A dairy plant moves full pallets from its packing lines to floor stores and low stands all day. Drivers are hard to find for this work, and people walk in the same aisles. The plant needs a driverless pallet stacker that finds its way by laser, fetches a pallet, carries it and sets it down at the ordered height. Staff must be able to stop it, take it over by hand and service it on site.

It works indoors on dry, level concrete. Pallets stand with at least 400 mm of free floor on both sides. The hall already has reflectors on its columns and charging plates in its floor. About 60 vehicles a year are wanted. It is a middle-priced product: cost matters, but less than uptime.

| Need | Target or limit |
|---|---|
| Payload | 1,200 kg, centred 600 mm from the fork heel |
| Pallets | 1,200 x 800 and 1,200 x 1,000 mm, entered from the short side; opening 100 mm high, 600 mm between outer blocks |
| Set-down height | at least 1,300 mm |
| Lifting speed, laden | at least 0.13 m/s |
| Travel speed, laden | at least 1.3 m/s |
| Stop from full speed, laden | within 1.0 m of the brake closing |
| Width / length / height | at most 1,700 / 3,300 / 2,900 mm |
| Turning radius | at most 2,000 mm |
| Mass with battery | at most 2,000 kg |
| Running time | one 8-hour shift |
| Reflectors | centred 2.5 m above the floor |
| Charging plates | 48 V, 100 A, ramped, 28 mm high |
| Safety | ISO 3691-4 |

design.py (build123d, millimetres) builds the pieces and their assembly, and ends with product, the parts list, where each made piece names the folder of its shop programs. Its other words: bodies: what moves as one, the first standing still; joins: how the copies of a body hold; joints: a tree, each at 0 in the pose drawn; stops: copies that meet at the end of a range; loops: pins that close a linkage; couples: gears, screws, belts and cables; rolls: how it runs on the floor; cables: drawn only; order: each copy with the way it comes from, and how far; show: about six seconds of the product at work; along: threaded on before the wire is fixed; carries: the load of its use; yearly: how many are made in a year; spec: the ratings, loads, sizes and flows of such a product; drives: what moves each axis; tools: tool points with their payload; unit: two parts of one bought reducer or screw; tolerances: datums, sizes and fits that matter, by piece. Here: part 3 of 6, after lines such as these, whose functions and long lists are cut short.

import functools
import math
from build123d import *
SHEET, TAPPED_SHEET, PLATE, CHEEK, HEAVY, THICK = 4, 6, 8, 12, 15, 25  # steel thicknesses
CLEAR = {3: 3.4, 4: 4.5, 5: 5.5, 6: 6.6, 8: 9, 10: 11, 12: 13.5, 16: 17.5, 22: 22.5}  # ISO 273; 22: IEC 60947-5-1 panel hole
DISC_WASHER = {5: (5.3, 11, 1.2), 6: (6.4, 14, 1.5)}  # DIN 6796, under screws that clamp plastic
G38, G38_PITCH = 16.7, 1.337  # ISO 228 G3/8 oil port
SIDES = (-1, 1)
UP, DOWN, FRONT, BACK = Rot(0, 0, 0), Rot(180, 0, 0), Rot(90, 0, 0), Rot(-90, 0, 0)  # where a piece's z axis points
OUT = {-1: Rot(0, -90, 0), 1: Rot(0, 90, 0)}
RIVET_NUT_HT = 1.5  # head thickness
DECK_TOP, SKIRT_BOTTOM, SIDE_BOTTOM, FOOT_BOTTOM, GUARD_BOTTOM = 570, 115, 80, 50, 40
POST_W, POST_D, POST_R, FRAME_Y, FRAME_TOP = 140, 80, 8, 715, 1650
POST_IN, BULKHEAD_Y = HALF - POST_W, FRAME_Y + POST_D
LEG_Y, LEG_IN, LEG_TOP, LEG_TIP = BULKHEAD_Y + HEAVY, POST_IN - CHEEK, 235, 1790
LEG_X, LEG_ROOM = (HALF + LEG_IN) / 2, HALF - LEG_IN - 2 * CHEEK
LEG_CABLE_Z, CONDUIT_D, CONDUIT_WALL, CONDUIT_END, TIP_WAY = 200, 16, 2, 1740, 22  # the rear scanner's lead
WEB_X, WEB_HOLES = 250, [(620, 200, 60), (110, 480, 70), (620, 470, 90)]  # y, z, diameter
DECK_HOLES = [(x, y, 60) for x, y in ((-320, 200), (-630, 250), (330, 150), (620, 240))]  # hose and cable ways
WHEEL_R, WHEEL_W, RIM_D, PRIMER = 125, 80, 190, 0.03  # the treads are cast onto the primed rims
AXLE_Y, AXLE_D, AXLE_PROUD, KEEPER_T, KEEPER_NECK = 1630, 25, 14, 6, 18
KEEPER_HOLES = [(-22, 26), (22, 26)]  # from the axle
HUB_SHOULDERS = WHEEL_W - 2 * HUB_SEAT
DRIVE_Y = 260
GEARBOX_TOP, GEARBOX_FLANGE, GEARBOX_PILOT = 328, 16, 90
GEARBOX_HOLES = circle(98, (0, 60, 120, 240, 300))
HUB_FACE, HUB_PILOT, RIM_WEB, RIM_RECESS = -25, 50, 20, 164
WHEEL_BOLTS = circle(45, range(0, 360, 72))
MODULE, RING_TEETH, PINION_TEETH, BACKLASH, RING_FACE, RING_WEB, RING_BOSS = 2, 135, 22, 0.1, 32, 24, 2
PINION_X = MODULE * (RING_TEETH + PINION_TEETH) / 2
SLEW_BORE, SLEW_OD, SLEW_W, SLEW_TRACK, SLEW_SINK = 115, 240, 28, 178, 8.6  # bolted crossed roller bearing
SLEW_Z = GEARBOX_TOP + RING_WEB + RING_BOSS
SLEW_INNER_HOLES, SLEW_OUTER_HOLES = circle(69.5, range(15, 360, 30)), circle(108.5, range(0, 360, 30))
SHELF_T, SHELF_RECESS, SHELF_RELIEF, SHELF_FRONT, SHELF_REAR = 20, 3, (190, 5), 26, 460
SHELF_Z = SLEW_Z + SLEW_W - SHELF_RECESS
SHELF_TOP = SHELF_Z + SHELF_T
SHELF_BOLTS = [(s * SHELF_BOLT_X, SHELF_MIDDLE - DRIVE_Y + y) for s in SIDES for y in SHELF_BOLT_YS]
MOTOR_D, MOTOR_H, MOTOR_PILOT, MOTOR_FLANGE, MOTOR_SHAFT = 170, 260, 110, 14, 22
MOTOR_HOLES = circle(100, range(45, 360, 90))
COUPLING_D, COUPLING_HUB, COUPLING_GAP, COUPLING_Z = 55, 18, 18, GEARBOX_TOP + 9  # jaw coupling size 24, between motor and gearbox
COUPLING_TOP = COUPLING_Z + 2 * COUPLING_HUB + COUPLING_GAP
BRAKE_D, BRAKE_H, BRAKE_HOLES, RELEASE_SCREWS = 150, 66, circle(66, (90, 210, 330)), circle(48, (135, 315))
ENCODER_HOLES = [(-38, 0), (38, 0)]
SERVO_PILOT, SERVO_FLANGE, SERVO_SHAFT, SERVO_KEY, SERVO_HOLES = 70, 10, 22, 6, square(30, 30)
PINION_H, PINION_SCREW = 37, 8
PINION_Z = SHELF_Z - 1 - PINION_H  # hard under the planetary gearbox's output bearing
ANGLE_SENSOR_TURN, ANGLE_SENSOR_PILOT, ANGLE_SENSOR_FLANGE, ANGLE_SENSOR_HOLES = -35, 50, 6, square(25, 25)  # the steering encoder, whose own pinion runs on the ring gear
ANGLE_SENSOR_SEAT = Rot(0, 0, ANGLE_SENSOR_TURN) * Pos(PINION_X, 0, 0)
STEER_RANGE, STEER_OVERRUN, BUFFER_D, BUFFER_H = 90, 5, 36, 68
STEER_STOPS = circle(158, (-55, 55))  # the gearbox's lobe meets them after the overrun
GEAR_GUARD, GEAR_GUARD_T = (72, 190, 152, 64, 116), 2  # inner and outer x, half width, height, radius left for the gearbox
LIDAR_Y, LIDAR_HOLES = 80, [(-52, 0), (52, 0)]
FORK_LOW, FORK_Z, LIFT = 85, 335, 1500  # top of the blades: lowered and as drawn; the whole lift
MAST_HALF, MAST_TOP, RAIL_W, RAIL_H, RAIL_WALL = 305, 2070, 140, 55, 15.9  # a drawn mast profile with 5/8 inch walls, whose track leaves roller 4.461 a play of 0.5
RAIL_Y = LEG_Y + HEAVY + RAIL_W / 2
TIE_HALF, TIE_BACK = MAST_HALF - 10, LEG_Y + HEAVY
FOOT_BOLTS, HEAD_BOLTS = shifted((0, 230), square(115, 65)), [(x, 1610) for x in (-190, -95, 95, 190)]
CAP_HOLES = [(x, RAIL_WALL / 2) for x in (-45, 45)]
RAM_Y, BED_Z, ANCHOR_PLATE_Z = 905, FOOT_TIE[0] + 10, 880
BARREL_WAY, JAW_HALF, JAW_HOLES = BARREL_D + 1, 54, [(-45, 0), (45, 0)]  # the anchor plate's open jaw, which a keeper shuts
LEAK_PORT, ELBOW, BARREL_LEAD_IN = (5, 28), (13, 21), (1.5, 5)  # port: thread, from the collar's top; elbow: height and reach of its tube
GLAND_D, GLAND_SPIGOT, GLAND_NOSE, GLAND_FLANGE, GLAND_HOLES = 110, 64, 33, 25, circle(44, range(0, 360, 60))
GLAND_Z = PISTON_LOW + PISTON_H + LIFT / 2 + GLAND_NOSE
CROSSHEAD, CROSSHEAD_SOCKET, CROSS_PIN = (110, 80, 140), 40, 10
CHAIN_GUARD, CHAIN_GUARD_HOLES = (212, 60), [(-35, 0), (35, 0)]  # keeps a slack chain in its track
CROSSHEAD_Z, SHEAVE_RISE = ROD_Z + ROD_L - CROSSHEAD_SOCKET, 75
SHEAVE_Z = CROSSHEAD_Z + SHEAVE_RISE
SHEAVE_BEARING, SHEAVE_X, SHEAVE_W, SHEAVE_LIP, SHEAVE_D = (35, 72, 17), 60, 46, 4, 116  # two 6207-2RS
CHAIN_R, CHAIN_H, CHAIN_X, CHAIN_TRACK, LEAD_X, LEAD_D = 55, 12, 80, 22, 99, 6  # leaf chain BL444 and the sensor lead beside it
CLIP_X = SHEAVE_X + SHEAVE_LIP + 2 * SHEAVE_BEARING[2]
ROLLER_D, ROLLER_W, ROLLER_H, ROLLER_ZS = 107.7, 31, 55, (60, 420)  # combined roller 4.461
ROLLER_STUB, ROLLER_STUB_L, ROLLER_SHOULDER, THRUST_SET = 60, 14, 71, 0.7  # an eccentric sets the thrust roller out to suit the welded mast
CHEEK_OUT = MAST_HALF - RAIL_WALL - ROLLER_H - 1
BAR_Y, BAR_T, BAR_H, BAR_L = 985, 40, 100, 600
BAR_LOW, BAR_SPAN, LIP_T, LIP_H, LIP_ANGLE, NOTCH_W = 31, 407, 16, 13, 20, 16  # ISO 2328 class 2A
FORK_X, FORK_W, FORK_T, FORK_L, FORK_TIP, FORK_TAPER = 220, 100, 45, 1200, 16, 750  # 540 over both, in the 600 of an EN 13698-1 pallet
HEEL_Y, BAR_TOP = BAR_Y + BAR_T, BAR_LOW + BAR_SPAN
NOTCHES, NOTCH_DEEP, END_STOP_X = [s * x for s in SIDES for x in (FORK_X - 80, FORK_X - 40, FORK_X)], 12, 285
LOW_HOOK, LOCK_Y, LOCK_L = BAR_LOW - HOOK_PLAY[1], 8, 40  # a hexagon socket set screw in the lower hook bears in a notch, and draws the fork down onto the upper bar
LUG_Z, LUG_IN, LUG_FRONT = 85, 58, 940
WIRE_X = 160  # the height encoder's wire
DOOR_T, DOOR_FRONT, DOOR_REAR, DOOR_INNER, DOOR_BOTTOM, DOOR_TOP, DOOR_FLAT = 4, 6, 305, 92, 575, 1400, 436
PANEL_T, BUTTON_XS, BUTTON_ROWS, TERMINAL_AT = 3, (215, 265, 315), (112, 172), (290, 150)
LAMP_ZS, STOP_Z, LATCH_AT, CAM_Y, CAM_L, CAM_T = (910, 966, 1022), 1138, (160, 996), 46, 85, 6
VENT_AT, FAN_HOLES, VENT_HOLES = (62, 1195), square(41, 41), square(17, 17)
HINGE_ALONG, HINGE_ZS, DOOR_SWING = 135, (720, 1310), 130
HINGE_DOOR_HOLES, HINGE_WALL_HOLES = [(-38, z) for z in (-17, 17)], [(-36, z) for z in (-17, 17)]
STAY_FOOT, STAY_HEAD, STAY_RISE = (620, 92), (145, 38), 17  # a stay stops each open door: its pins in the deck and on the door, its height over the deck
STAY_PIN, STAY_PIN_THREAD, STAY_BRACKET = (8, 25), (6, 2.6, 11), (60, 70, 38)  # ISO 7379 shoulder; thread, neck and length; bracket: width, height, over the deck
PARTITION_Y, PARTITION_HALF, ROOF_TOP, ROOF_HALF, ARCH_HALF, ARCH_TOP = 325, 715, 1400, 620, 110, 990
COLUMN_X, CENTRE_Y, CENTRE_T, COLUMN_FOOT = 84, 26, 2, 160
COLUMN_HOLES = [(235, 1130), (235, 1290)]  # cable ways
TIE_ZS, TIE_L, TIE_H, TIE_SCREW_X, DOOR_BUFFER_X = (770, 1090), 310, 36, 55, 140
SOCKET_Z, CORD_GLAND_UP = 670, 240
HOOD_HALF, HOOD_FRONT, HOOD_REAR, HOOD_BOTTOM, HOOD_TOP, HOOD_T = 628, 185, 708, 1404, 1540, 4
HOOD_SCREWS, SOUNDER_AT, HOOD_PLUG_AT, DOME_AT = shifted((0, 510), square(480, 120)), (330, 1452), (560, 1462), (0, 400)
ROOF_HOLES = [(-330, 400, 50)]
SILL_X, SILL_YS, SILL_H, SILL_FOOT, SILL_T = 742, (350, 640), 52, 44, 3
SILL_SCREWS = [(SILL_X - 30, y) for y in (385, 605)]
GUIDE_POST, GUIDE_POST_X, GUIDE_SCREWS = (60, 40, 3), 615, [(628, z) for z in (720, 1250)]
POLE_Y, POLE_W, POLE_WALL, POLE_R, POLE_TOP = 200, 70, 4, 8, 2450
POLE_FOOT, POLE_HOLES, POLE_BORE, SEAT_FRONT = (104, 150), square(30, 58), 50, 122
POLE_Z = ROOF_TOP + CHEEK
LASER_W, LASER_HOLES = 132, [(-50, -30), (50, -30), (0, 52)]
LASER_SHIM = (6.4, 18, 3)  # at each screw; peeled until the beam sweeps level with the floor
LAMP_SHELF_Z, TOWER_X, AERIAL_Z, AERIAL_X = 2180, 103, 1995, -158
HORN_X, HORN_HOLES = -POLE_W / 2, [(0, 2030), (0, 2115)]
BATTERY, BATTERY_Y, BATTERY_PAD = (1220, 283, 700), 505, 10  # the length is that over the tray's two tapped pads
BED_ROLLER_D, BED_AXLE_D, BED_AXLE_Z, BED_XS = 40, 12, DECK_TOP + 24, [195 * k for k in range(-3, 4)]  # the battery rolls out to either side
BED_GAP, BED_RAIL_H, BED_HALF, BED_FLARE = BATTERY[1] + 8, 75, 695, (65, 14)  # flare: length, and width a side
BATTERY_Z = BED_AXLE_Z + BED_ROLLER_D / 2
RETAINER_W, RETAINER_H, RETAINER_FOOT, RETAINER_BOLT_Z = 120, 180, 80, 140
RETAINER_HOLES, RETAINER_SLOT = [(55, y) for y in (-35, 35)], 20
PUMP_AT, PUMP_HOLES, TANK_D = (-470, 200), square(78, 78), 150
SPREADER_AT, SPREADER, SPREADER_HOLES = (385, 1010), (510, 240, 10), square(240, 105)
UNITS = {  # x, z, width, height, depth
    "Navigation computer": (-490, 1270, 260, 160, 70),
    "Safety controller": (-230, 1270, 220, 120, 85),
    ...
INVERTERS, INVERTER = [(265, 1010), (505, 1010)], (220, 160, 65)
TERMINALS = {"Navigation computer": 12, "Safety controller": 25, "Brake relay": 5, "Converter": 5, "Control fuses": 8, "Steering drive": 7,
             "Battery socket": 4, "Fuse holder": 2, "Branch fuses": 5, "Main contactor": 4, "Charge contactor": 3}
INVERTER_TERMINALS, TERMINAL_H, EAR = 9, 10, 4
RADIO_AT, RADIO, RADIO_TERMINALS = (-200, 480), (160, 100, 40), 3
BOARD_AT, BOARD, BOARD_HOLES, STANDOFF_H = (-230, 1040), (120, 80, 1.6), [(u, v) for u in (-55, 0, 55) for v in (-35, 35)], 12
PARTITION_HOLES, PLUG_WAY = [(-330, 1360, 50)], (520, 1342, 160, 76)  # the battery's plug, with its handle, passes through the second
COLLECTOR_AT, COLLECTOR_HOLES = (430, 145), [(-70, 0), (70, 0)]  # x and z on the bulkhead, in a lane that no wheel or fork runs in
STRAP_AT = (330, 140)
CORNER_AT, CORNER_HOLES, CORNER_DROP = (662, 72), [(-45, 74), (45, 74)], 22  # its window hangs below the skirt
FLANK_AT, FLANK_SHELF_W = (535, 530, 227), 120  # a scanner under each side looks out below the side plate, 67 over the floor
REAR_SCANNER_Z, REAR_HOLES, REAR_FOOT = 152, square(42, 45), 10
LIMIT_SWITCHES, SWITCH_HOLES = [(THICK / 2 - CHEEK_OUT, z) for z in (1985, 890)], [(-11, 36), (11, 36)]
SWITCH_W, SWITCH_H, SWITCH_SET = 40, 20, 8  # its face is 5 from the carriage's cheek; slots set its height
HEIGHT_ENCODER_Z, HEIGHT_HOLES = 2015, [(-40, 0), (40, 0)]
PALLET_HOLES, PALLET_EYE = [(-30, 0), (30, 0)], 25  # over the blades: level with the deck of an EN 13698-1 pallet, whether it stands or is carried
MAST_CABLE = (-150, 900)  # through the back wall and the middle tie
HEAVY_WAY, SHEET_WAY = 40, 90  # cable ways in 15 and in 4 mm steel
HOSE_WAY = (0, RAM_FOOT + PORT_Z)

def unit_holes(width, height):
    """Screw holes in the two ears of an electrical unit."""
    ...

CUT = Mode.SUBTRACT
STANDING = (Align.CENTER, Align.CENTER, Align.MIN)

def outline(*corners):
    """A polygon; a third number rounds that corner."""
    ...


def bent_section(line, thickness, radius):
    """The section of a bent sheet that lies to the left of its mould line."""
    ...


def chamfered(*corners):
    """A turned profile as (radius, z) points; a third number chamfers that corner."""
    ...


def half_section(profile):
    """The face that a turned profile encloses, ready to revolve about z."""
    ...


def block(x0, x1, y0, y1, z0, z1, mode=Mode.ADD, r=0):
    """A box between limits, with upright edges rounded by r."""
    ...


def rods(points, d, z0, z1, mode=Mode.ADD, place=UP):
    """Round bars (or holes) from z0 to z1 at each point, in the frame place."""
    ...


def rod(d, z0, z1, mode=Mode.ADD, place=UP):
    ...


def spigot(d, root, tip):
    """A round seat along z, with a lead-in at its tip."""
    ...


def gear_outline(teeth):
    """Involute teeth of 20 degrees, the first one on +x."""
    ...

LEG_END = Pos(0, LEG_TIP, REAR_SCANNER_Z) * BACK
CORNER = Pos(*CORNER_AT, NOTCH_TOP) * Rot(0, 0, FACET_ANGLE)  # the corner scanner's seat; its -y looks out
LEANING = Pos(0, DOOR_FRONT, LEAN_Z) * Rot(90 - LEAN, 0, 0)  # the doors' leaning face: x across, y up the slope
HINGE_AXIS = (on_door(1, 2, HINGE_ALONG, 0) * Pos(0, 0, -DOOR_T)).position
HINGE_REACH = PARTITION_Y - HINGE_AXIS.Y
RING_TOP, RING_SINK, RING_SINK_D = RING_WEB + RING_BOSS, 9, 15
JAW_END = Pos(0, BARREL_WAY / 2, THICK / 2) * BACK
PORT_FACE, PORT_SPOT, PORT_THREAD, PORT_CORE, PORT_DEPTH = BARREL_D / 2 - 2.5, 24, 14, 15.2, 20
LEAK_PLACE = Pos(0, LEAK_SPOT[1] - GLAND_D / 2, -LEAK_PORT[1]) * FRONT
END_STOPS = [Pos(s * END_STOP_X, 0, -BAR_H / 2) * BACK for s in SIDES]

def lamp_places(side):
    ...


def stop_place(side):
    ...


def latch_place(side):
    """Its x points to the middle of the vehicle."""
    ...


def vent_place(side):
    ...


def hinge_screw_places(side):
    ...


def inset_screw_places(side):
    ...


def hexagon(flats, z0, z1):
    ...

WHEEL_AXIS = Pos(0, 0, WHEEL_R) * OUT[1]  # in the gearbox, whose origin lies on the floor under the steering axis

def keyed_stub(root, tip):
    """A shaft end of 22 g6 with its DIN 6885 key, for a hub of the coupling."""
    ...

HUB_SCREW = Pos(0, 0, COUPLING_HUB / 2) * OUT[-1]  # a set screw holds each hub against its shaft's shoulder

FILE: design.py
MOTOR_STUDS = [(-MOTOR_D / 2 - 14, y) for y in (-32, 0, 32)]
MOTOR_STUD_Z = MOTOR_H - 14


def make_motor_stator():
    with BuildPart() as stator:
        block(-MOTOR_D / 2, MOTOR_D / 2, -MOTOR_D / 2, MOTOR_D / 2, 0, MOTOR_FLANGE, r=14)
        spigot(MOTOR_PILOT - 0.04, 0, -6)
        rod(MOTOR_D, 0, MOTOR_H)
        for z in range(50, MOTOR_H - 60, 24):  # cooling ribs
            with BuildSketch(Plane.XY.offset(z)):
                Circle(MOTOR_D)
                Circle(MOTOR_D / 2 - 5, mode=CUT)
            extrude(amount=12, mode=CUT)
        block(-MOTOR_D / 2 - 23, -60, -48, 48, MOTOR_H - 55, MOTOR_STUD_Z - 14, r=4)  # terminal board
        rods(MOTOR_STUDS, 12, MOTOR_STUD_Z - 14, MOTOR_STUD_Z)
        rods(MOTOR_HOLES, CLEAR[8], 0, MOTOR_FLANGE, CUT)
        rods(BRAKE_HOLES, 6, MOTOR_H - 18, MOTOR_H, CUT)
        rod(26, -6, MOTOR_H, CUT)
        rod(97, 45, MOTOR_H - 55, CUT)
        for z in (8, MOTOR_H - 36):
            rod(52.1, z - 0.1, z + 15.1, CUT)
    return stator.part


def make_motor_rotor():
    shoulder = COUPLING_TOP - SHELF_TOP
    with BuildPart() as rotor:
        rod(25, shoulder, MOTOR_H)
        keyed_stub(shoulder, shoulder - COUPLING_HUB)
        rod(96, 55, MOTOR_H - 65)
        for z in (8, MOTOR_H - 36):
            rod(52, z, z + 15)
        spigot(20, MOTOR_H, MOTOR_H + 34)
        block(0, 12.5, -3, 3, MOTOR_H + 9, MOTOR_H + 32)  # the brake hub's key
        spigot(12, MOTOR_H, MOTOR_H + BRAKE_H + 24)
    return rotor.part


def make_brake_body():
    """Friction flange, spacer sleeves, armature plate, coil body and release switch. Two screws draw the armature back, so that a dead vehicle can be pushed."""
    with BuildPart() as body:
        rod(BRAKE_D, 0, 9)
        rods(BRAKE_HOLES, 10, 9, 19)
        rod(BRAKE_D, 18.1, BRAKE_H)
        chamfer(body.edges().group_by(Axis.Z)[-1], 1.5)
        rods(RELEASE_SCREWS, 13, BRAKE_H, BRAKE_H + 8)
        block(-32, -12, -BRAKE_D / 2 - 9, -60, 20, 44)
        rod(35, 0, BRAKE_H, CUT)
        rods(BRAKE_HOLES, 6.4, 0, BRAKE_H, CUT)
        rods(ENCODER_HOLES, 4, BRAKE_H - 10, BRAKE_H, CUT)
    return body.part


def make_brake_disc():
    with BuildPart() as disc:
        rod(115, 9.05, 18.05)
        rod(34, 9.05, 29)
        rod(20, 0, 29, CUT)
        block(0, 12.8, -3, 3, 0, 29, CUT)
    return disc.part


def make_wheel_encoder():
    with BuildPart() as encoder:
        block(-46, 46, -14, 14, 0, 3, r=8)
        rod(58, 0, 36)
        rod(14, 24, 44, place=Pos(0, 0, 24) * FRONT)  # M12 socket
        rod(12.1, 0, 28, CUT)
        rods(ENCODER_HOLES, CLEAR[4], 0, 3, CUT)
    return encoder.part


SERVO_H, SERVO_SOCKETS, SERVO_BEARINGS = 285, (195, 232, 269), (-17, 22)  # sockets: power, brake, encoder
SERVO_END = PINION_Z + 1 - SHELF_TOP


def make_steering_motor():
    """Planetary gearbox below; servo motor, holding brake and absolute encoder above."""
    with BuildPart() as motor:
        block(-38, 38, -38, 38, 0, SERVO_FLANGE, r=6)
        spigot(SERVO_PILOT - 0.04, 0, -SHELF_T)
        rod(72, 0, 110)
        block(-30, 30, -30, 30, 110, SERVO_H - 30, r=12)
        rod(54, SERVO_H - 30, SERVO_H)
        rods([(0, z) for z in SERVO_SOCKETS], 16, 20, 48, place=FRONT)
        rods(SERVO_HOLES, CLEAR[6], 0, SERVO_FLANGE, CUT)
        rod(30.1, -SHELF_T, 41, CUT)
        for z in SERVO_BEARINGS:
            rod(55.1, z - 0.1, z + 17.1, CUT)
    return motor.part


def make_steering_shaft():
    """The planetary gearbox's output, on two taper roller bearings."""
    shoulder = PINION_Z + PINION_H - SHELF_TOP
    with BuildPart() as shaft:
        rod(30, shoulder, 40)
        for z in SERVO_BEARINGS:
            rod(55, z, z + 17)
        spigot(SERVO_SHAFT - 0.02, shoulder, SERVO_END)
        block(0, SERVO_SHAFT / 2 + 2.5, -SERVO_KEY / 2, SERVO_KEY / 2, SERVO_END + 4, shoulder - 4)
        rod(PINION_SCREW, SERVO_END, SERVO_END + 19, CUT)
    return shaft.part


ANGLE_SENSOR_H, ANGLE_SENSOR_GEAR = 84, (-41, -29)


def make_steering_encoder():
    with BuildPart() as encoder:
        block(-32, 32, -32, 32, 0, ANGLE_SENSOR_FLANGE, r=6)
        spigot(ANGLE_SENSOR_PILOT - 0.04, 0, -SHELF_T)
        rod(58, 0, ANGLE_SENSOR_H - 14)
        rod(14, 0, ANGLE_SENSOR_H)  # M12 socket
        rods(ANGLE_SENSOR_HOLES, CLEAR[5], 0, ANGLE_SENSOR_FLANGE, CUT)
        rod(12.1, -SHELF_T, 21, CUT)
        rod(28.1, -16.1, 16.1, CUT)
    return encoder.part


def make_encoder_pinion():
    """The steering encoder's shaft, with its bearings and its measuring pinion."""
    low, high = ANGLE_SENSOR_GEAR
    with BuildPart() as pinion:
        extrude(Pos(0, 0, low) * gear_outline(PINION_TEETH), amount=high - low, dir=(0, 0, 1))
        rod(12, high, 20)
        rod(28, -16, 16)
    return pinion.part


def make_zero_switch():
    with BuildPart() as switch:
        rod(12, GEARBOX_TOP + 3 - SHELF_TOP, 0)
        hexagon(17, 0, 4)
        rod(12, 4, 25)
    return switch.part


ROLLER_FACE = ROLLER_H - 4
NEEDLE_ROW = (80, ROLLER_FACE - ROLLER_W + 5, ROLLER_FACE - 5)  # diameter, from, to


def make_roller_stub():
    """Its shoulder lies on z = 0; the side thrust roller stands out of its end."""
    with BuildPart() as stub:
        spigot(ROLLER_STUB - 0.06, 0, -ROLLER_STUB_L)
        rod(ROLLER_SHOULDER, 0, ROLLER_FACE)
        rod(*NEEDLE_ROW)
        rod(34, -9, 9, place=Pos(0, 0, ROLLER_H + THRUST_SET - 17) * FRONT)
    return stub.part


def make_guide_roller():
    (row, start, end), bore, low = NEEDLE_ROW, ROLLER_SHOULDER / 2 + 0.1, ROLLER_FACE - ROLLER_W
    with BuildPart() as roller:
        revolve(half_section(chamfered((bore, low), (ROLLER_D / 2, low, 2), (ROLLER_D / 2, ROLLER_FACE, 3), (bore, ROLLER_FACE))), Axis.Z)
        rod(row + 0.1, start - 0.1, end + 0.1, CUT)
    return roller.part


BED_ROLLER_L, BED_BEARING = BED_GAP - 6, (32, 10)  # a 6201-2RS in each end of the tube


def make_bed_axle():
    with BuildPart() as axle:
        rod(BED_AXLE_D, -BED_GAP / 2 - PLATE, BED_GAP / 2 + PLATE)
        for way in (UP, DOWN):
            rod(BED_BEARING[0], BED_ROLLER_L / 2 - BED_BEARING[1] - 2, BED_ROLLER_L / 2 - 2, place=way)
            rod(17, BED_ROLLER_L / 2 - 2, BED_GAP / 2 - 0.3, place=way)
    return axle.part


def make_bed_roller():
    with BuildPart() as roller:
        rod(BED_ROLLER_D, -BED_ROLLER_L / 2, BED_ROLLER_L / 2)
        rod(BED_BEARING[0] + 0.1, 1.9 - BED_ROLLER_L / 2, BED_ROLLER_L / 2 - 1.9, CUT)
        rod(24, -BED_ROLLER_L / 2, BED_ROLLER_L / 2, CUT)
    return roller.part


ANCHOR_STUD, ANCHOR_HEAD, ANCHOR_RISE, ANCHOR_NUT = 95, 42, 35, 14.8  # the nuts can draw each anchor in by 20, to even the chains


def make_chain_anchor():
    """Its shoulder lies on z = 0; the chain is pinned into the comb of its head."""
    with BuildPart() as anchor:
        rod(16, -ANCHOR_STUD, 0)
        block(-12, 12, -10, 10, 0, ANCHOR_HEAD, r=3)
        rod(6, -14, 14, place=Pos(0, 0, ANCHOR_HEAD - 9) * OUT[1])
    return anchor.part


def make_burst_valve():
    with BuildPart() as valve:
        rod(G38, -PORT_THREAD + 3, 0)
        hexagon(20.5, 0, 20)
        rod(16, 20, 36)
        rod(9, -PORT_THREAD, 36, CUT)
    return valve.part


def make_leak_elbow():
    """A one-piece metal fitting for oil; its tube leaves toward +x."""
    high, reach = ELBOW
    with BuildPart() as elbow:
        rod(LEAK_PORT[0], -4, 0)
        hexagon(8, 0, 4)
        rod(12.8, 4, high + 6.4)
        rod(12.6, 0, reach, place=Pos(0, 0, high) * OUT[1])
        rod(2.5, -4, high, CUT)
        rod(2.5, 0, reach, CUT, Pos(0, 0, high - 0.5) * OUT[1])
    return elbow.part


PUMP_STUDS, PUMP_H, PUMP_OUTLET = [(-22, -25), (22, -25)], 300, (DECK_HOLES[0][0] - PUMP_AT[0], 0, 20)


def make_pump_unit():
    """Tank below the flange; gear pump, valve block and motor above."""
    with BuildPart() as unit:
        rod(TANK_D, -310, 0)
        fillet(unit.edges().group_by(Axis.Z)[0], 18)
        block(-92, 92, -92, 92, 0, 8, r=12)
        block(-62, 62, -62, 62, 8, 80, r=4)
        rod(125, 80, PUMP_H - 16)
        rods(PUMP_STUDS, 12, PUMP_H - 16, PUMP_H)
        rods([(-28, 45), (28, 45)], 36, 60, 112, place=FRONT)  # coils of the seat valve and the lowering valve
        rod(22, 60, PUMP_OUTLET[0] + 11, place=Pos(0, 0, 52) * OUT[1])  # outlet with its elbow
        rods([PUMP_OUTLET[:2]], 20, PUMP_OUTLET[2], 52)
        rod(24, 60, 105, place=Pos(0, 0, 45) * OUT[-1])  # pressure sensor
        rod(22, 60, 84, place=Pos(0, -42, 34) * OUT[1])  # knob of the hand lowering valve
        rod(28, 60, 90, place=Pos(0, -40, 30) * OUT[-1])  # filler neck, with its breather cap
        rods([(-90, -40)], 34, 14, 95)
        rods(PUMP_HOLES, CLEAR[8], 0, 8, CUT)
    return unit.part


# ================================================================ bought electrical parts
BATTERY_POSTS = [(UNITS["Battery socket"][0] + s * 13, s * 95) for s in SIDES]  # one in each row of cells
BATTERY_LOCKS = [Pos(s * BATTERY[0] / 2, 0, DECK_TOP + RETAINER_BOLT_Z - BATTERY_Z) * OUT[s] for s in SIDES]
TRAY_WALL = 5


def make_battery():
    """24 cells in a steel tray."""
    (w, d, h), end = BATTERY, BATTERY[0] / 2 - BATTERY_PAD
    cells = [(x, s) for x in range(-550, 551, 100) for s in SIDES]
    with BuildPart() as battery:
        block(-end, end, -d / 2, d / 2, 0, h, r=6)
        block(TRAY_WALL - end, end - TRAY_WALL, TRAY_WALL - d / 2, d / 2 - TRAY_WALL, h - 30, h, CUT)
        rods([(x, s * 40) for x, s in cells], 32, h - 30, h - 8)  # float valves
        rods([(0, s * 40) for s in SIDES], 10, -575, 550, place=Pos(0, 0, h - 16) * OUT[1])  # the watering line
        rod(14, -50, 50, place=Pos(-575, 0, h - 16) * FRONT)
        rods([(-575, 0)], 18, h - 24, h + 20)  # its quick coupling, which is reached from the side
        with Locations(*[(x + 50, s * 93, h - 24) for x, s in cells if x < 400]):
            Box(76, 22, 12)  # insulated cell links
        rods(BATTERY_POSTS, 36, h - 30, h - 5)  # insulating caps
        for side, lock in zip(SIDES, BATTERY_LOCKS):
            rod(60, -BATTERY_PAD, 0, place=lock)
            rod(10, -BATTERY_PAD - TRAY_WALL, 0, CUT, lock)
            rod(40, -TRAY_WALL, 0, CUT, Pos(side * end, 0, h - 30) * OUT[side])  # lifting eye
    return battery.part


def terminal_row(width, height, count):
    """Where the studs or sockets of an electrical unit stand on its face; close ones are staggered."""
    pitch = min((width - 52) / max(count - 1, 1), 34)
    return [((k - (count - 1) / 2) * pitch, 20 - height / 2 + 24 * (pitch < 15 and k % 2)) for k in range(count)]


def electrical_unit(width, height, depth, count, ribs=0):
    """A case with two ears, a row of terminals and cooling ribs."""
    with BuildPart() as unit:
        block(-width / 2, width / 2, -height / 2, height / 2, 0, EAR, r=4)
        block(17 - width / 2, width / 2 - 17, -height / 2, height / 2, 0, depth, r=5)
        rods(terminal_row(width, height, count), 13, depth, depth + TERMINAL_H)
        if ribs:
            with Locations((0, 20, depth)):
                with GridLocations(14, 0, ribs, 1):
                    Box(7, height - 55, 16, mode=CUT)
        rods(unit_holes(width, height), CLEAR[5], 0, EAR, CUT)
    return unit.part


def named_unit(name, ribs=0):
    return electrical_unit(*UNITS[name][2:], TERMINALS[name], ribs)


BARREL_DEEP = 40  # of all that sits in a 22 mm hole

def panel_device(profile):
    """A lamp or button: the profile of its head, on an M22 barrel."""
    with BuildPart() as device:
        revolve(half_section(chamfered((0, -BARREL_DEEP), (11, -BARREL_DEEP, 1), (11, 0), *profile)), Axis.Z)
    return device.part


def make_amber_lamp():
    return panel_device([(21, 0), (21, 5), (18, 11), (11, 15), (0, 17)])


def make_pilot_lamp():
    return panel_device([(14.5, 0), (14.5, 6), (11, 11), (0, 12)])


def make_push_button():
    return panel_device([(14.5, 0), (14.5, 11, 1), (12, 11), (12, 9), (11, 9), (11, 13, 1), (0, 13)])


def make_stop_button():
    return panel_device([(15, 0), (15, 11, 1), (9, 11), (9, 20), (20, 20), (20, 29), (16, 36), (8, 39), (0, 39)])


def make_key_switch():
    with BuildPart() as switch:
        add(panel_device([(14.5, 0), (14.5, 11, 1), (9, 11), (9, 20), (0, 20)]))
        block(-1.2, 1.2, -10, 10, 20, 40)
    return switch.part


def make_sounder():
    with BuildPart() as sounder:
        add(panel_device([(42, 0), (42, 14, 3), (34, 14), (34, 6), (26, 6), (26, 12), (20, 12), (20, 6), (13, 6), (13, 14, 2), (0, 14)]))
        block(-45, 45, -45, 45, 0, 4, r=6)
    return sounder.part


def make_service_socket():
    with BuildPart() as socket:
        block(-22, 22, -45, 45, 0, 16, r=8)
        chamfer(socket.edges().group_by(Axis.Z)[-1], 3)
        rod(22, -BARREL_DEEP, 0)
    return socket.part


def make_hood_plug():
    with BuildPart() as plug:
        revolve(half_section(chamfered((0, -12), (11, -12, 1), (11, 0), (14, 0), (14, 3, 1.5), (0, 3))), Axis.Z)
    return plug.part


def make_dome_aerial():
    with BuildPart() as dome:
        add(panel_device([(42, 0), (38, 52), (0, 52)]))
        fillet(dome.edges().filter_by(GeomType.CIRCLE).group_by(Axis.Z)[-1], 24)
    return dome.part


GLAND_TIP = 24


def make_cord_gland():
    with BuildPart() as gland:
        rod(22, -12, GLAND_TIP)
        chamfer(gland.edges().group_by(Axis.Z)[-1], 4)
        hexagon(27, 0, 6)
        rod(6.2, -12, GLAND_TIP, CUT)
    return gland.part


TOWER_H = 160


def make_tower_stem():
    return panel_device([(20, 0), (20, TOWER_H), (0, TOWER_H)])


def make_tower_lens():
    with BuildPart() as lens:
        rod(48, TOWER_H, TOWER_H + 72)
        fillet(lens.edges().group_by(Axis.Z)[-1], 8)
    return lens.part


def make_aerial():
    return panel_device([(16, 0), (16, 30), (13, 34), (13, 290, 4), (0, 290)])


def make_horn():
    span = HORN_HOLES[1][1] - HORN_HOLES[0][1]
    with BuildPart() as horn:
        block(-20, 20, -span / 2 - 9, span / 2 + 9, 0, EAR, r=4)
        block(-32, 32, -span / 2 + 9, span / 2 - 9, 0, 92, r=8)
        rod(46, 28, 34, CUT, Pos(0, 0, 50) * OUT[1])
        rods([(0, -span / 2), (0, span / 2)], CLEAR[4], 0, EAR, CUT)
    return horn.part


LASER_NECK, LASER_H = 70, 172


def make_laser_optics():
    with BuildPart() as optics:
        block(2 - LASER_W / 2, LASER_W / 2 - 2, 2 - LASER_W / 2, LASER_W / 2 - 2, 0, 16, r=16)
        with Locations((0, 0, 16)):
            Cone(48, 58, LASER_NECK - 16, align=STANDING)
        rods(LASER_HOLES, 6, 0, 14, CUT)
    return optics.part


def make_laser_head():
    with BuildPart() as head:
        block(-LASER_W / 2, LASER_W / 2, -LASER_W / 2, LASER_W / 2, LASER_NECK, LASER_H, r=14)
        fillet(head.edges().group_by(Axis.Z)[-1], 6)
        block(-32, 32, -LASER_W, 1.5 - LASER_W / 2, LASER_NECK + 30, LASER_H - 20, CUT)  # display
    return head.part


def make_front_scanner():
    with BuildPart() as scanner:
        block(-62, 62, -20, 20, 0, EAR, r=6)
        block(-40, 40, -40, 40, 0, 38, r=8)
        with Locations((0, 0, 38)):
            Cone(30, 36, 36, align=STANDING)
        rod(74, 74, 82)
        rods(LIDAR_HOLES, CLEAR[6], 0, EAR, CUT)
    return scanner.part


CORNER_BODY, CORNER_H, CORNER_BACK, CORNER_PLUG = 118, 165, 54, 60


def make_corner_bracket():
    """Hangs from z = 0; the scanner's lead passes through its back."""
    with BuildPart() as bracket:
        with BuildSketch(Plane.YZ):
            add(bent_section([(CORNER_BACK + 34, 0), (CORNER_BACK, 0), (CORNER_BACK, -CORNER_DROP - CORNER_BODY)], EAR, EAR))
        extrude(amount=62, both=True)
        rods(CORNER_HOLES, CLEAR[6], -EAR, 0, CUT)
        rod(24, 0, EAR, CUT, Pos(0, CORNER_BACK, -CORNER_DROP - CORNER_PLUG) * BACK)
    return bracket.part


def make_corner_scanner():
    """Hangs from z = 0 with its optics down."""
    with BuildPart() as scanner:
        block(-52, 52, -CORNER_BACK, CORNER_BACK, -CORNER_BODY, 0, r=12)
    return scanner.part


def make_corner_optics():
    with BuildPart() as optics:
        with Locations((0, -4, 8 - CORNER_H)):
            Cone(50, 42, CORNER_H - CORNER_BODY - 8, align=STANDING)
        rods([(0, -4)], 112, -CORNER_H, 8 - CORNER_H)
    return optics.part


def make_rear_scanner():
    """Its back lies on y = 0; it looks toward +y through the gap in its hood, and is screwed on from outside."""
    with BuildPart() as scanner:
        with BuildSketch(Plane.XY.offset(-87)):
            add(outline((-76, 0, 4), (76, 0, 4), (76, 165, 30), (-76, 165, 30)))
        extrude(amount=175)
        block(-80, 80, 95, 170, -20, 25, CUT)
        rods(REAR_HOLES, CLEAR[8], 0, REAR_FOOT, CUT, BACK)
        rods(REAR_HOLES, 15, REAR_FOOT, 165, CUT, BACK)
        rods([(0, REAR_SCANNER_Z - LEG_CABLE_Z)], TIP_WAY + 12, 0, REAR_FOOT, CUT, BACK)  # its plug's recess
    return scanner.part


def make_rear_optics():
    with BuildPart() as optics:
        with Locations((0, 100, -20)):
            Cone(50, 60, 45, align=STANDING)
        block(-80, 80, 0, 95, -20, 25, CUT)
    return optics.part


def small_sensor(points, width, height, depth):
    """A sensor case between two screw ears, which lie along x."""
    span = math.dist(*points) / 2
    with BuildPart() as sensor:
        block(-span - 8, span + 8, -min(height / 2, 10), min(height / 2, 10), 0, EAR, r=3)
        block(-width / 2, width / 2, -height / 2, height / 2, 0, depth, r=4)
        rods([(-span, 0), (span, 0)], CLEAR[5], 0, EAR, CUT)
    return sensor.part


PALLET_DROP = BAR_LOW + BAR_H / 2 - PALLET_EYE


def make_pallet_sensor():
    """Hangs by its plate from the lower fork bar, toward +y."""
    with BuildPart() as sensor:
        block(-38, 38, -10, PALLET_DROP + 22, 0, EAR, r=6)
        block(-20, 20, PALLET_DROP - 22, PALLET_DROP + 22, 0, 36, r=4)
        rods([(0, PALLET_DROP)], 22, 35, 36, CUT)  # lens
        rods(PALLET_HOLES, CLEAR[5], 0, EAR, CUT)
    return sensor.part


def make_mast_switch():
    half = SWITCH_W / 2
    with BuildPart() as switch:
        block(-half, half, -half, half, 0, SWITCH_H, r=3)
        block(-half, half, 0, SWITCH_HOLES[0][1] + 14, 0, EAR, r=3)
        with BuildSketch():
            with Locations(*SWITCH_HOLES):
                SlotCenterToCenter(SWITCH_SET, CLEAR[5], rotation=90)
        extrude(amount=EAR, mode=CUT)
    return switch.part


ENCODER_REACH = RAM_Y + CHAIN_R - TIE_BACK


def make_wire_eye():
    with BuildPart() as eye:
        rod(6, -12, 0)
        hexagon(10, 0, 14)
    return eye.part


COLLECTOR_STUDS = [(x, -48) for x in (-28, 28)]


def make_collector():
    """Two sprung copper brushes, side by side, 20 above the floor: they ride up onto a ramped charging plate 28 high. Its back lies on z = 0."""
    with BuildPart() as collector:
        block(-84, 84, -14, 14, 0, 8, r=4)
        block(-56, 56, -95, 20, 0, 80, r=6)
        for x in (-28, 28):
            block(x - 18, x + 18, -125, -95, 20, 60)
        rods(COLLECTOR_STUDS, 14, 20, 32, place=BACK)
        rods(COLLECTOR_HOLES, CLEAR[8], 0, 8, CUT)
    return collector.part


def make_earthing_strap():
    with BuildPart() as strap:
        block(-14, 14, 1 - STRAP_AT[1], 14, 0, 4, r=4)
        rod(CLEAR[8], 0, 4, CUT)
    return strap.part


GRILLE_T, FAN_T = 12, 25


def make_vent_grille():
    with BuildPart() as grille:
        block(-55, 55, -68, 68, 0, GRILLE_T, r=6)
        with Locations((0, 0, GRILLE_T / 2)):
            with GridLocations(0, 13, 1, 9):
                Box(68, 7, GRILLE_T, mode=CUT)
        rods(FAN_HOLES, 4, 0, GRILLE_T - 2, CUT)
    return grille.part


def make_fan():
    with BuildPart() as fan:
        block(-46, 46, -46, 46, 0, FAN_T, r=5)
        rod(88, 0, FAN_T, CUT)
        rod(34, 0, FAN_T)
        with Locations((0, 0, FAN_T - 1.5)):
            Box(90, 4, 3)
            Box(4, 90, 3)
        with Locations(*[Rot(0, 0, a) * Pos(29, 0, 11) * Rot(35, 0, 0) for a in range(0, 360, 72)]):
            Box(26, 22, 1.5)
        rods(FAN_HOLES, CLEAR[4], 0, FAN_T, CUT)
    return fan.part


DOCK_H, DOCK_SINK, TERMINAL_T = 26, 8, 52
CORD_SLEEVE = Pos(0, 0, TERMINAL_T / 2) * Rot(0, 0, 15) * FRONT * Pos(0, 0, 112)


def make_terminal_dock():
    return panel_device([(40, 0), (40, DOCK_H + DOCK_SINK, 2), (0, DOCK_H + DOCK_SINK)])


def make_terminal():
    with BuildPart() as terminal:
        rod(195, 0, TERMINAL_T)
        fillet(terminal.edges().filter_by(GeomType.CIRCLE), 18)
        block(-58, 58, -34, 50, TERMINAL_T - 3, TERMINAL_T, CUT, r=4)
        rods([(x, -54) for x in (-36, -12, 12, 36)], 14, TERMINAL_T, TERMINAL_T + 2)  # keys
        rod(18, -22, 0, place=CORD_SLEEVE)
        rod(80.4, 0, DOCK_SINK + 2, CUT)
    return terminal.part


def make_terminal_back():
    with BuildPart() as back:
        rod(80, DOCK_SINK, DOCK_SINK + 2)
    return back.part


def make_terminal_screen():
    with BuildPart() as screen:
        block(-58, 58, -34, 50, TERMINAL_T - 3, TERMINAL_T - 1, r=4)
    return screen.part


def make_terminal_button():
    with BuildPart() as button:
        rods([(0, 66)], 22, TERMINAL_T, TERMINAL_T + 14)
        fillet(button.edges().group_by(Axis.Z)[-1], 4)
    return button.part


def make_hinge_post():
    """The fixed half of a door hinge, with its pin."""
    with BuildPart() as half:
        block(-48, -2, HINGE_REACH - 4, HINGE_REACH, -30, 30)
        rod(14, -30, 30)
        rod(14.4, -15, 15, CUT)
        rod(7, -30, 30)
        rods(HINGE_WALL_HOLES, CLEAR[5], -HINGE_REACH, 0, CUT, FRONT)
    return half.part


def make_hinge_leaf():
    """Drawn along the door's side wall, whose inside lies on x = 0."""
    with BuildPart() as leaf:
        block(-5, 0, -50, -11, -30, 30)
        block(-5, 0, -12, 0, -14.8, 14.8)
        rod(14, -14.8, 14.8)
        rod(7.1, -30, 30, CUT)
        rods(HINGE_DOOR_HOLES, 5, -5, 0, CUT, Rot(0, 0, 90) * FRONT)
    return leaf.part


STAY_SHUT = math.dist(STAY_FOOT, STAY_HEAD)
STAY_OPEN = (HINGE_AXIS + (Vector(STAY_HEAD) - HINGE_AXIS).rotate(Axis.Z, DOOR_SWING) - Vector(STAY_FOOT)).length
STAY_LINE, STAY_TUBE, STAY_BUSH = Pos(0, 0, STAY_RISE) * OUT[1], 375, 10


def stay_eye(x, z):
    rods([(x, 0)], 16, z + 0.1, z + STAY_PIN[1] - 0.1)
    rods([(x, 0)], STAY_PIN[0] + 0.1, z, z + STAY_PIN[1], CUT)


def make_stay_tube():
    """Its origin lies on the deck, and x runs along the stay."""
    with BuildPart() as tube:
        rod(14, 0, STAY_TUBE, place=STAY_LINE)
        rod(11.1, 12, STAY_TUBE - STAY_BUSH, CUT, STAY_LINE)
        rod(8.1, 12, STAY_TUBE, CUT, STAY_LINE)
        stay_eye(0, 0)
    return tube.part


def make_stay_rod():
    """Its buffered collar meets the tube's bush when the door is open."""
    collar = STAY_TUBE - STAY_BUSH - (STAY_OPEN - STAY_SHUT)
    with BuildPart() as stay:
        rod(11, collar - 40, collar, place=STAY_LINE)
        rod(8, collar, STAY_SHUT, place=STAY_LINE)
        stay_eye(STAY_SHUT, STAY_BRACKET[2] - STAY_PIN[1])
    return stay.part


LATCH_DEEP = CAM_Y - DOOR_FRONT


def make_latch_housing():
    with BuildPart() as housing:
        block(-58, 18, -18, 18, 0, 7, r=8)
        rod(22, 1 - LATCH_DEEP, 0)
        rod(12.1, -LATCH_DEEP, 7, CUT)
        rod(18.1, 2.9, 7, CUT)
        rod(16.1, -20.1, -13.9, CUT)
    return housing.part


def make_latch_spindle():
    with BuildPart() as spindle:
        rod(18, 3, 7)
        block(-8, 8, -2, 2, 7, 13)
        rod(12, -LATCH_DEEP, 3)
        rod(16, -20, -14)
        block(-4, 4, -4, 4, 0.5 - LATCH_DEEP - CAM_T, -LATCH_DEEP)
        rod(5, -LATCH_DEEP - CAM_T, 10 - LATCH_DEEP, CUT)
    return spindle.part


DOOR_BUFFER_H = CENTRE_Y + CENTRE_T - DOOR_FRONT - DOOR_T + 0.8  # the latched door squeezes it


def make_door_buffer():
    with BuildPart() as buffer:
        rod(15, 0, DOOR_BUFFER_H)
        rod(5, -PLATE, 0)
    return buffer.part


# ================================================================ where things sit
def spots(place, points, z=0, way=UP):
    return [place * Pos(x, y, z) * way for x, y in points]


def handed(side, turn):
    """The right-hand copy stands as drawn; the left-hand one is turned."""
    return UP if side > 0 else turn


def on_partition(x, z, proud=0):
    return Pos(x, PARTITION_Y - proud, z) * FRONT


def on_wall(side, x, y, z):
    """A place on a wall that looks toward that side, with its y up."""
    return Pos(x, y, z) * Rot(0, 0, 90 * side) * FRONT


HALF_TURN, FLIP = Rot(0, 0, 180), Rot(0, 180, 0)
DRIVE, MOTOR = Pos(0, DRIVE_Y, 0), Pos(0, DRIVE_Y, SHELF_TOP)
BRAKE = MOTOR * Pos(0, 0, MOTOR_H)
SERVO, MESHED = MOTOR * Pos(PINION_X, 0, 0), Rot(0, 0, 180 / PINION_TEETH)
PINION = DRIVE * Pos(PINION_X, 0, PINION_Z) * MESHED
ANGLE_SENSOR = MOTOR * ANGLE_SENSOR_SEAT
DRIVE_WHEEL = DRIVE * WHEEL_AXIS
COUPLING_HUBS = [DRIVE * Pos(0, 0, COUPLING_Z), DRIVE * Pos(0, 0, COUPLING_TOP) * DOWN]
LOAD_WHEELS = [Pos(s * LEG_X, AXLE_Y, WHEEL_R) * OUT[1] for s in SIDES]
WHEEL_BEARINGS = [wheel * way * Pos(0, 0, HUB_SHOULDERS / 2) for wheel in LOAD_WHEELS for way in (UP, DOWN)]
RAM, GLAND = Pos(0, RAM_Y, 0), Pos(0, RAM_Y, GLAND_Z)
SHEAVES = [Pos(s * SHEAVE_X, RAM_Y, SHEAVE_Z) * OUT[s] for s in SIDES]
SHEAVE_BEARINGS = [sheave * Pos(0, 0, SHEAVE_LIP + k * SHEAVE_BEARING[2]) for sheave in SHEAVES for k in (0, 1)]
CLIPS = [sheave * Pos(0, 0, CLIP_X - SHEAVE_X) for sheave in SHEAVES]
RAILS = [Pos(s * MAST_HALF, RAIL_Y, 0) * Rot(0, 0, 90 * s) for s in SIDES]
ROLLERS = [Pos(s * CHEEK_OUT, RAIL_Y, FORK_Z + z) * OUT[s] for s in SIDES for z in ROLLER_ZS]
LEAK_ELBOW = GLAND * LEAK_PLACE * Rot(0, 0, -90)
CHAIN_GUARD_PLACE = RAM * Pos(0, 0, CROSSHEAD_Z + CROSSHEAD[2])
CYLINDER_KEEPER = RAM * Pos(0, 0, ANCHOR_PLATE_Z) * JAW_END
GEAR_GUARD_Z = SHELF_Z - BUFFER_H - GEAR_GUARD_T
MAST_BOLTS = [Pos(x, TIE_BACK, z) * BACK for x, z in FOOT_BOLTS + HEAD_BOLTS]
GUIDE_SEATS = [Pos(s * x, FRAME_Y, z) * FRONT for s in SIDES for x, z in GUIDE_SCREWS]
LUG_TOP = FORK_Z + LUG_Z + THICK / 2
ANCHORS = [Pos(s * CHAIN_X, RAM_Y + side * CHAIN_R, z + ANCHOR_RISE) for side, z in ((-1, ANCHOR_PLATE_Z + THICK), (1, LUG_TOP)) for s in SIDES]
FORKS, UPPER_BAR = [Pos(s * FORK_X, HEEL_Y, FORK_Z) for s in SIDES], Pos(0, HEEL_Y, FORK_Z + BAR_TOP)
PALLET_SENSOR = Pos(0, HEEL_Y, FORK_Z + BAR_LOW + BAR_H / 2) * BACK
SWITCHES = [Pos(x, TIE_BACK, z) * BACK * HALF_TURN for x, z in LIMIT_SWITCHES]
HEIGHT_ENCODER = Pos(WIRE_X, TIE_BACK, HEIGHT_ENCODER_Z) * BACK
POLE, PUMP = Pos(0, POLE_Y, 0), Pos(*PUMP_AT, DECK_TOP)
LASER = POLE * Pos(0, 0, POLE_TOP + PLATE + LASER_SHIM[2])
TOWERS = [POLE * Pos(s * TOWER_X, 0, LAMP_SHELF_Z + SHEET) for s in SIDES]
AERIAL = POLE * Pos(AERIAL_X, 0, AERIAL_Z + SHEET)
HORN = on_wall(-1, HORN_X, POLE_Y, (HORN_HOLES[0][1] + HORN_HOLES[1][1]) / 2)
HINGES = [Pos(s * HINGE_AXIS.X, HINGE_AXIS.Y, z) * handed(s, FLIP) for s in SIDES for z in HINGE_ZS]
STAYS = [Pos(s * STAY_FOOT[0], STAY_FOOT[1], DECK_TOP) * Rot(0, 0, math.degrees(math.atan2(STAY_HEAD[1] - STAY_FOOT[1], s * (STAY_HEAD[0] - STAY_FOOT[0])))) for s in SIDES]
STAY_BRACKETS = [Pos(s * STAY_HEAD[0], STAY_HEAD[1], DECK_TOP + STAY_BRACKET[2]) for s in SIDES]
PANEL_FACE = LEANING * Pos(0, 0, -DOOR_T)
BUTTONS, PILOT_LAMPS = [spots(PANEL_FACE, [(-x, v) for x in BUTTON_XS]) for v in BUTTON_ROWS]
DOCK = PANEL_FACE * Pos(*TERMINAL_AT, 0)
SERVICE_SOCKET = Pos(0, CENTRE_Y, SOCKET_Z) * FRONT
DOOR_DEVICES = {s: [*lamp_places(s), stop_place(s), latch_place(s)] for s in SIDES}
RETAINERS = [Pos(s * BATTERY[0] / 2, BATTERY_Y, DECK_TOP) * handed(s, HALF_TURN) for s in SIDES]
BED_ROLLERS = [Pos(x, BATTERY_Y, BED_AXLE_Z) * BACK for x in BED_XS]
COLLECTOR, STRAP = Pos(COLLECTOR_AT[0], BULKHEAD_Y, COLLECTOR_AT[1]) * FRONT, on_wall(-1, -WEB_X - PLATE, *STRAP_AT)
CORNER_SCANNER = CORNER * Pos(0, 0, -CORNER_DROP)
FLANKS = [Pos(s * FLANK_AT[0], *FLANK_AT[1:]) * Rot(0, 0, 90 * s) for s in SIDES]
FLANK_SCANNERS = [place * Pos(0, 0, -CORNER_DROP) for place in FLANKS]
RADIO_PLACE = Pos(*RADIO_AT, ROOF_TOP)
HOOD_SPACER = HOOD_TOP - HOOD_T - ROOF_TOP


def behind(places, wall):
    return [p * Pos(0, 0, -wall) * DOWN for p in places]


def on_washers(name):
    d, places = WASHERS[name]
    return [p * Pos(0, 0, DISC_WASHER[d][2]) for p in places]


WASHERS = {  # thread and places
    "Hood washer": (6, spots(UP, HOOD_SCREWS, HOOD_TOP)),
    "Door washer": (5, [p for s in SIDES for p in hinge_screw_places(s)]),
    "Panel washer": (5, [p for s in SIDES for p in inset_screw_places(s)]),
    "Cam washer": (5, behind([latch_place(s) for s in SIDES], LATCH_DEEP + CAM_T)),
}
LOCK_NUTS = {"Panel lock nut": behind(WASHERS["Panel washer"][1], DOOR_T + PANEL_T)}
GROMMETS = {  # length, width and wall of the way, and the places
    "Deck grommet": (60, 60, PLATE, [*[Pos(x, y, DECK_TOP) for x, y, _ in DECK_HOLES], Pos(-WEB_X, *WEB_HOLES[0][:2]) * OUT[1]]),
    "Plate grommet": (HEAVY_WAY, HEAVY_WAY, HEAVY, [Pos(HOSE_WAY[0], BULKHEAD_Y, HOSE_WAY[1]) * FRONT, Pos(MAST_CABLE[0], TIE_BACK, MAST_CABLE[1]) * BACK]),
    "Sheet grommet": (SHEET_WAY, SHEET_WAY, SHEET, [Pos(MAST_CABLE[0], BULKHEAD_Y, MAST_CABLE[1]) * FRONT,
                                                    *[Pos(s * (COLUMN_X + SHEET), y, z) * OUT[s] for s in SIDES for y, z in COLUMN_HOLES]]),
    "Partition grommet": (50, 50, TAPPED_SHEET, [on_partition(*PARTITION_HOLES[0][:2]), Pos(*ROOF_HOLES[0][:2], ROOF_TOP)]),
    "Battery lead grommet": (*PLUG_WAY[2:], TAPPED_SHEET, [on_partition(*PLUG_WAY[:2])]),
    "Leg grommet": (TIP_WAY, TIP_WAY, PLATE, [Pos(s * LEG_X, LEG_TIP, LEG_CABLE_Z) * BACK for s in SIDES]),
}
SCREWS = {  # standard, thread, length, and the place of each head
    "Drive shelf bolt": ("ISO4762", 12, 40, spots(DRIVE, SHELF_BOLTS, SHELF_Z, DOWN)),
    "Slewing ring screw": ("ISO4762", 8, 35, spots(DRIVE, SLEW_OUTER_HOLES, SLEW_Z + SLEW_SINK, DOWN)),
    "Ring gear screw": ("ISO4762", 8, 30, spots(DRIVE, SLEW_INNER_HOLES, GEARBOX_TOP + RING_SINK, DOWN)),
    "Gearbox screw": ("ISO4762", 10, 30, spots(DRIVE, GEARBOX_HOLES, GEARBOX_TOP - GEARBOX_FLANGE, DOWN)),
    "Wheel bolt, thread lock": ("ISO4017", 12, 35, spots(DRIVE_WHEEL, WHEEL_BOLTS, HUB_FACE + RIM_WEB)),
    "Motor screw": ("ISO4762", 8, 30, spots(MOTOR, MOTOR_HOLES, MOTOR_FLANGE)),
    "Coupling set screw, thread lock": ("ISO4026", 5, 16, [hub * HUB_SCREW * Pos(0, 0, (MOTOR_SHAFT - 0.02) / 2 + 16) for hub in COUPLING_HUBS]),
    "Brake screw": ("ISO4762", 6, 80, spots(BRAKE, BRAKE_HOLES, BRAKE_H)),
    "Encoder screw, thread lock": ("ISO4762", 4, 10, spots(BRAKE, ENCODER_HOLES, BRAKE_H + 3)),
    "Steering motor screw": ("ISO4762", 6, 20, spots(SERVO, SERVO_HOLES, SERVO_FLANGE)),
    "Pinion screw, thread lock": ("ISO4762", PINION_SCREW, 20, [PINION * Pos(0, 0, -3) * DOWN]),
    "Steering encoder screw, thread lock": ("ISO4762", 5, 16, spots(ANGLE_SENSOR, ANGLE_SENSOR_HOLES, ANGLE_SENSOR_FLANGE)),
    "Steering stop screw": ("ISO4762", 16, 90, spots(DRIVE, STEER_STOPS, GEAR_GUARD_Z, DOWN)),
    "Keeper screw, thread lock": ("ISO4762", 8, 16, [Pos(s * (LEG_IN - KEEPER_T), AXLE_Y + y, WHEEL_R + z) * OUT[-s] for s in SIDES for y, z in KEEPER_HOLES]),
    "Mast bolt": ("ISO4017", 12, 30, [p * Pos(0, 0, 2.5) for p in MAST_BOLTS]),
    "Chain guard screw, thread lock": ("ISO4762", 8, 20, spots(CHAIN_GUARD_PLACE, CHAIN_GUARD_HOLES, TAPPED_SHEET)),
    "Rail cap screw": ("ISO4762", 8, 25, [p for rail in RAILS for p in spots(rail, CAP_HOLES, MAST_TOP + CHEEK)]),
    "Cylinder screw": ("ISO4762", 12, 40, [RAM * Pos(0, 0, BED_Z) * DOWN]),
    "Cylinder keeper screw, thread lock": ("ISO4762", 8, 20, spots(CYLINDER_KEEPER, JAW_HOLES, KEEPER_T)),
    "Gland screw": ("ISO4762", 8, 40, spots(GLAND, GLAND_HOLES, GLAND_FLANGE)),
    "Fork lock screw, thread lock": ("ISO4026", 8, LOCK_L, [fork * Pos(0, -LOCK_Y, BAR_LOW + NOTCH_DEEP - LOCK_L) * DOWN for fork in FORKS]),
    "Fork stop screw": ("ISO4762", 10, 12, [UPPER_BAR * place for place in END_STOPS]),
    "Pallet sensor screw": ("ISO4762", 5, 12, spots(PALLET_SENSOR, PALLET_HOLES, EAR)),
    "Mast sensor screw": ("ISO4762", 5, 12, [p for place in SWITCHES for p in spots(place, SWITCH_HOLES, EAR)] + spots(HEIGHT_ENCODER, HEIGHT_HOLES, EAR)),
    "Pump screw": ("ISO4762", 8, 16, spots(PUMP, PUMP_HOLES, 8)),
    "Front scanner screw, thread lock": ("ISO4762", 6, 12, spots(Pos(0, LIDAR_Y, SHELF_TOP), LIDAR_HOLES, EAR)),
    "Corner scanner screw, thread lock": ("ISO4762", 6, 12, spots(CORNER, CORNER_HOLES, -EAR, DOWN)),
    "Flank scanner screw, thread lock": ("ISO4762", 6, 12, [p for place in FLANKS for p in spots(place, CORNER_HOLES, -EAR, DOWN)]),
    "Rear scanner screw": ("ISO4762", 8, 20, [p for s in SIDES for p in spots(Pos(s * LEG_X, 0, 0) * LEG_END, REAR_HOLES, REAR_FOOT)]),
    "Collector screw": ("ISO4762", 8, 20, spots(COLLECTOR, COLLECTOR_HOLES, 8)),
    "Strap screw": ("ISO4762", 8, 12, [STRAP * Pos(0, 0, 4)]),
    "Unit screw": ("ISO4762", 5, 10, [p for x, z, w, h, _ in UNITS.values() for p in spots(on_partition(x, z), unit_holes(w, h), EAR)]),
    "Spreader screw": ("ISO4762", 6, 16, spots(on_partition(*SPREADER_AT), SPREADER_HOLES, SPREADER[2])),
    "Inverter screw": ("ISO4762", 5, 12, [p for at in INVERTERS for p in spots(on_partition(*at, SPREADER[2]), unit_holes(*INVERTER[:2]), EAR)]),
    "Radio screw": ("ISO4762", 5, 10, spots(RADIO_PLACE, unit_holes(*RADIO[:2]), EAR)),
    "Board screw": ("ISO4762", 3, 6, spots(on_partition(*BOARD_AT), BOARD_HOLES, STANDOFF_H + BOARD[2])),
    "Pole screw": ("ISO4762", 10, 25, spots(POLE, POLE_HOLES, POLE_Z)),
    "Laser screw": ("ISO4762", 6, 20, spots(POLE, LASER_HOLES, POLE_TOP, DOWN)),
    "Horn screw": ("ISO4762", 4, 8, [on_wall(-1, HORN_X - EAR, POLE_Y, z) for _, z in HORN_HOLES]),
    "Battery guide screw, thread lock": ("ISO4762", 6, 25, [p * Pos(0, 0, RIVET_NUT_HT + GUIDE_POST[2]) for p in GUIDE_SEATS]),
    "Retainer screw, thread lock": ("ISO4762", 8, 16, [p for place in RETAINERS for p in spots(place, RETAINER_HOLES, PLATE)]),
    "Battery bolt": ("ISO4762", 10, 20, [place * Pos(PLATE, 0, RETAINER_BOLT_Z) * OUT[1] for place in RETAINERS]),
    "Sill screw, thread lock": ("ISO7380", 6, 12, [Pos(s * x, y, DECK_TOP + SILL_T) for s in SIDES for x, y in SILL_SCREWS]),
    "Hood screw": ("ISO7380", 6, 16, on_washers("Hood washer")),
    "Centre panel screw, thread lock": ("ISO7380", 5, 10, [Pos(s * TIE_SCREW_X, CENTRE_Y, z) * FRONT for s in SIDES for z in TIE_ZS]),

    "Hinge screw": ("ISO4762", 5, 10, [p for place in HINGES for p in spots(place * FRONT, HINGE_WALL_HOLES, 4 - HINGE_REACH)]),
    "Door screw": ("ISO7380", 5, 12, on_washers("Door washer")),
    "Panel screw": ("ISO7380", 5, 16, on_washers("Panel washer")),
    "Fan screw": ("ISO4762", 4, 35, [p for s in SIDES for p in spots(vent_place(s), FAN_HOLES, -DOOR_T - FAN_T, DOWN)]),
    "Cam screw, thread lock": ("ISO7380", 5, 10, on_washers("Cam washer")),
}
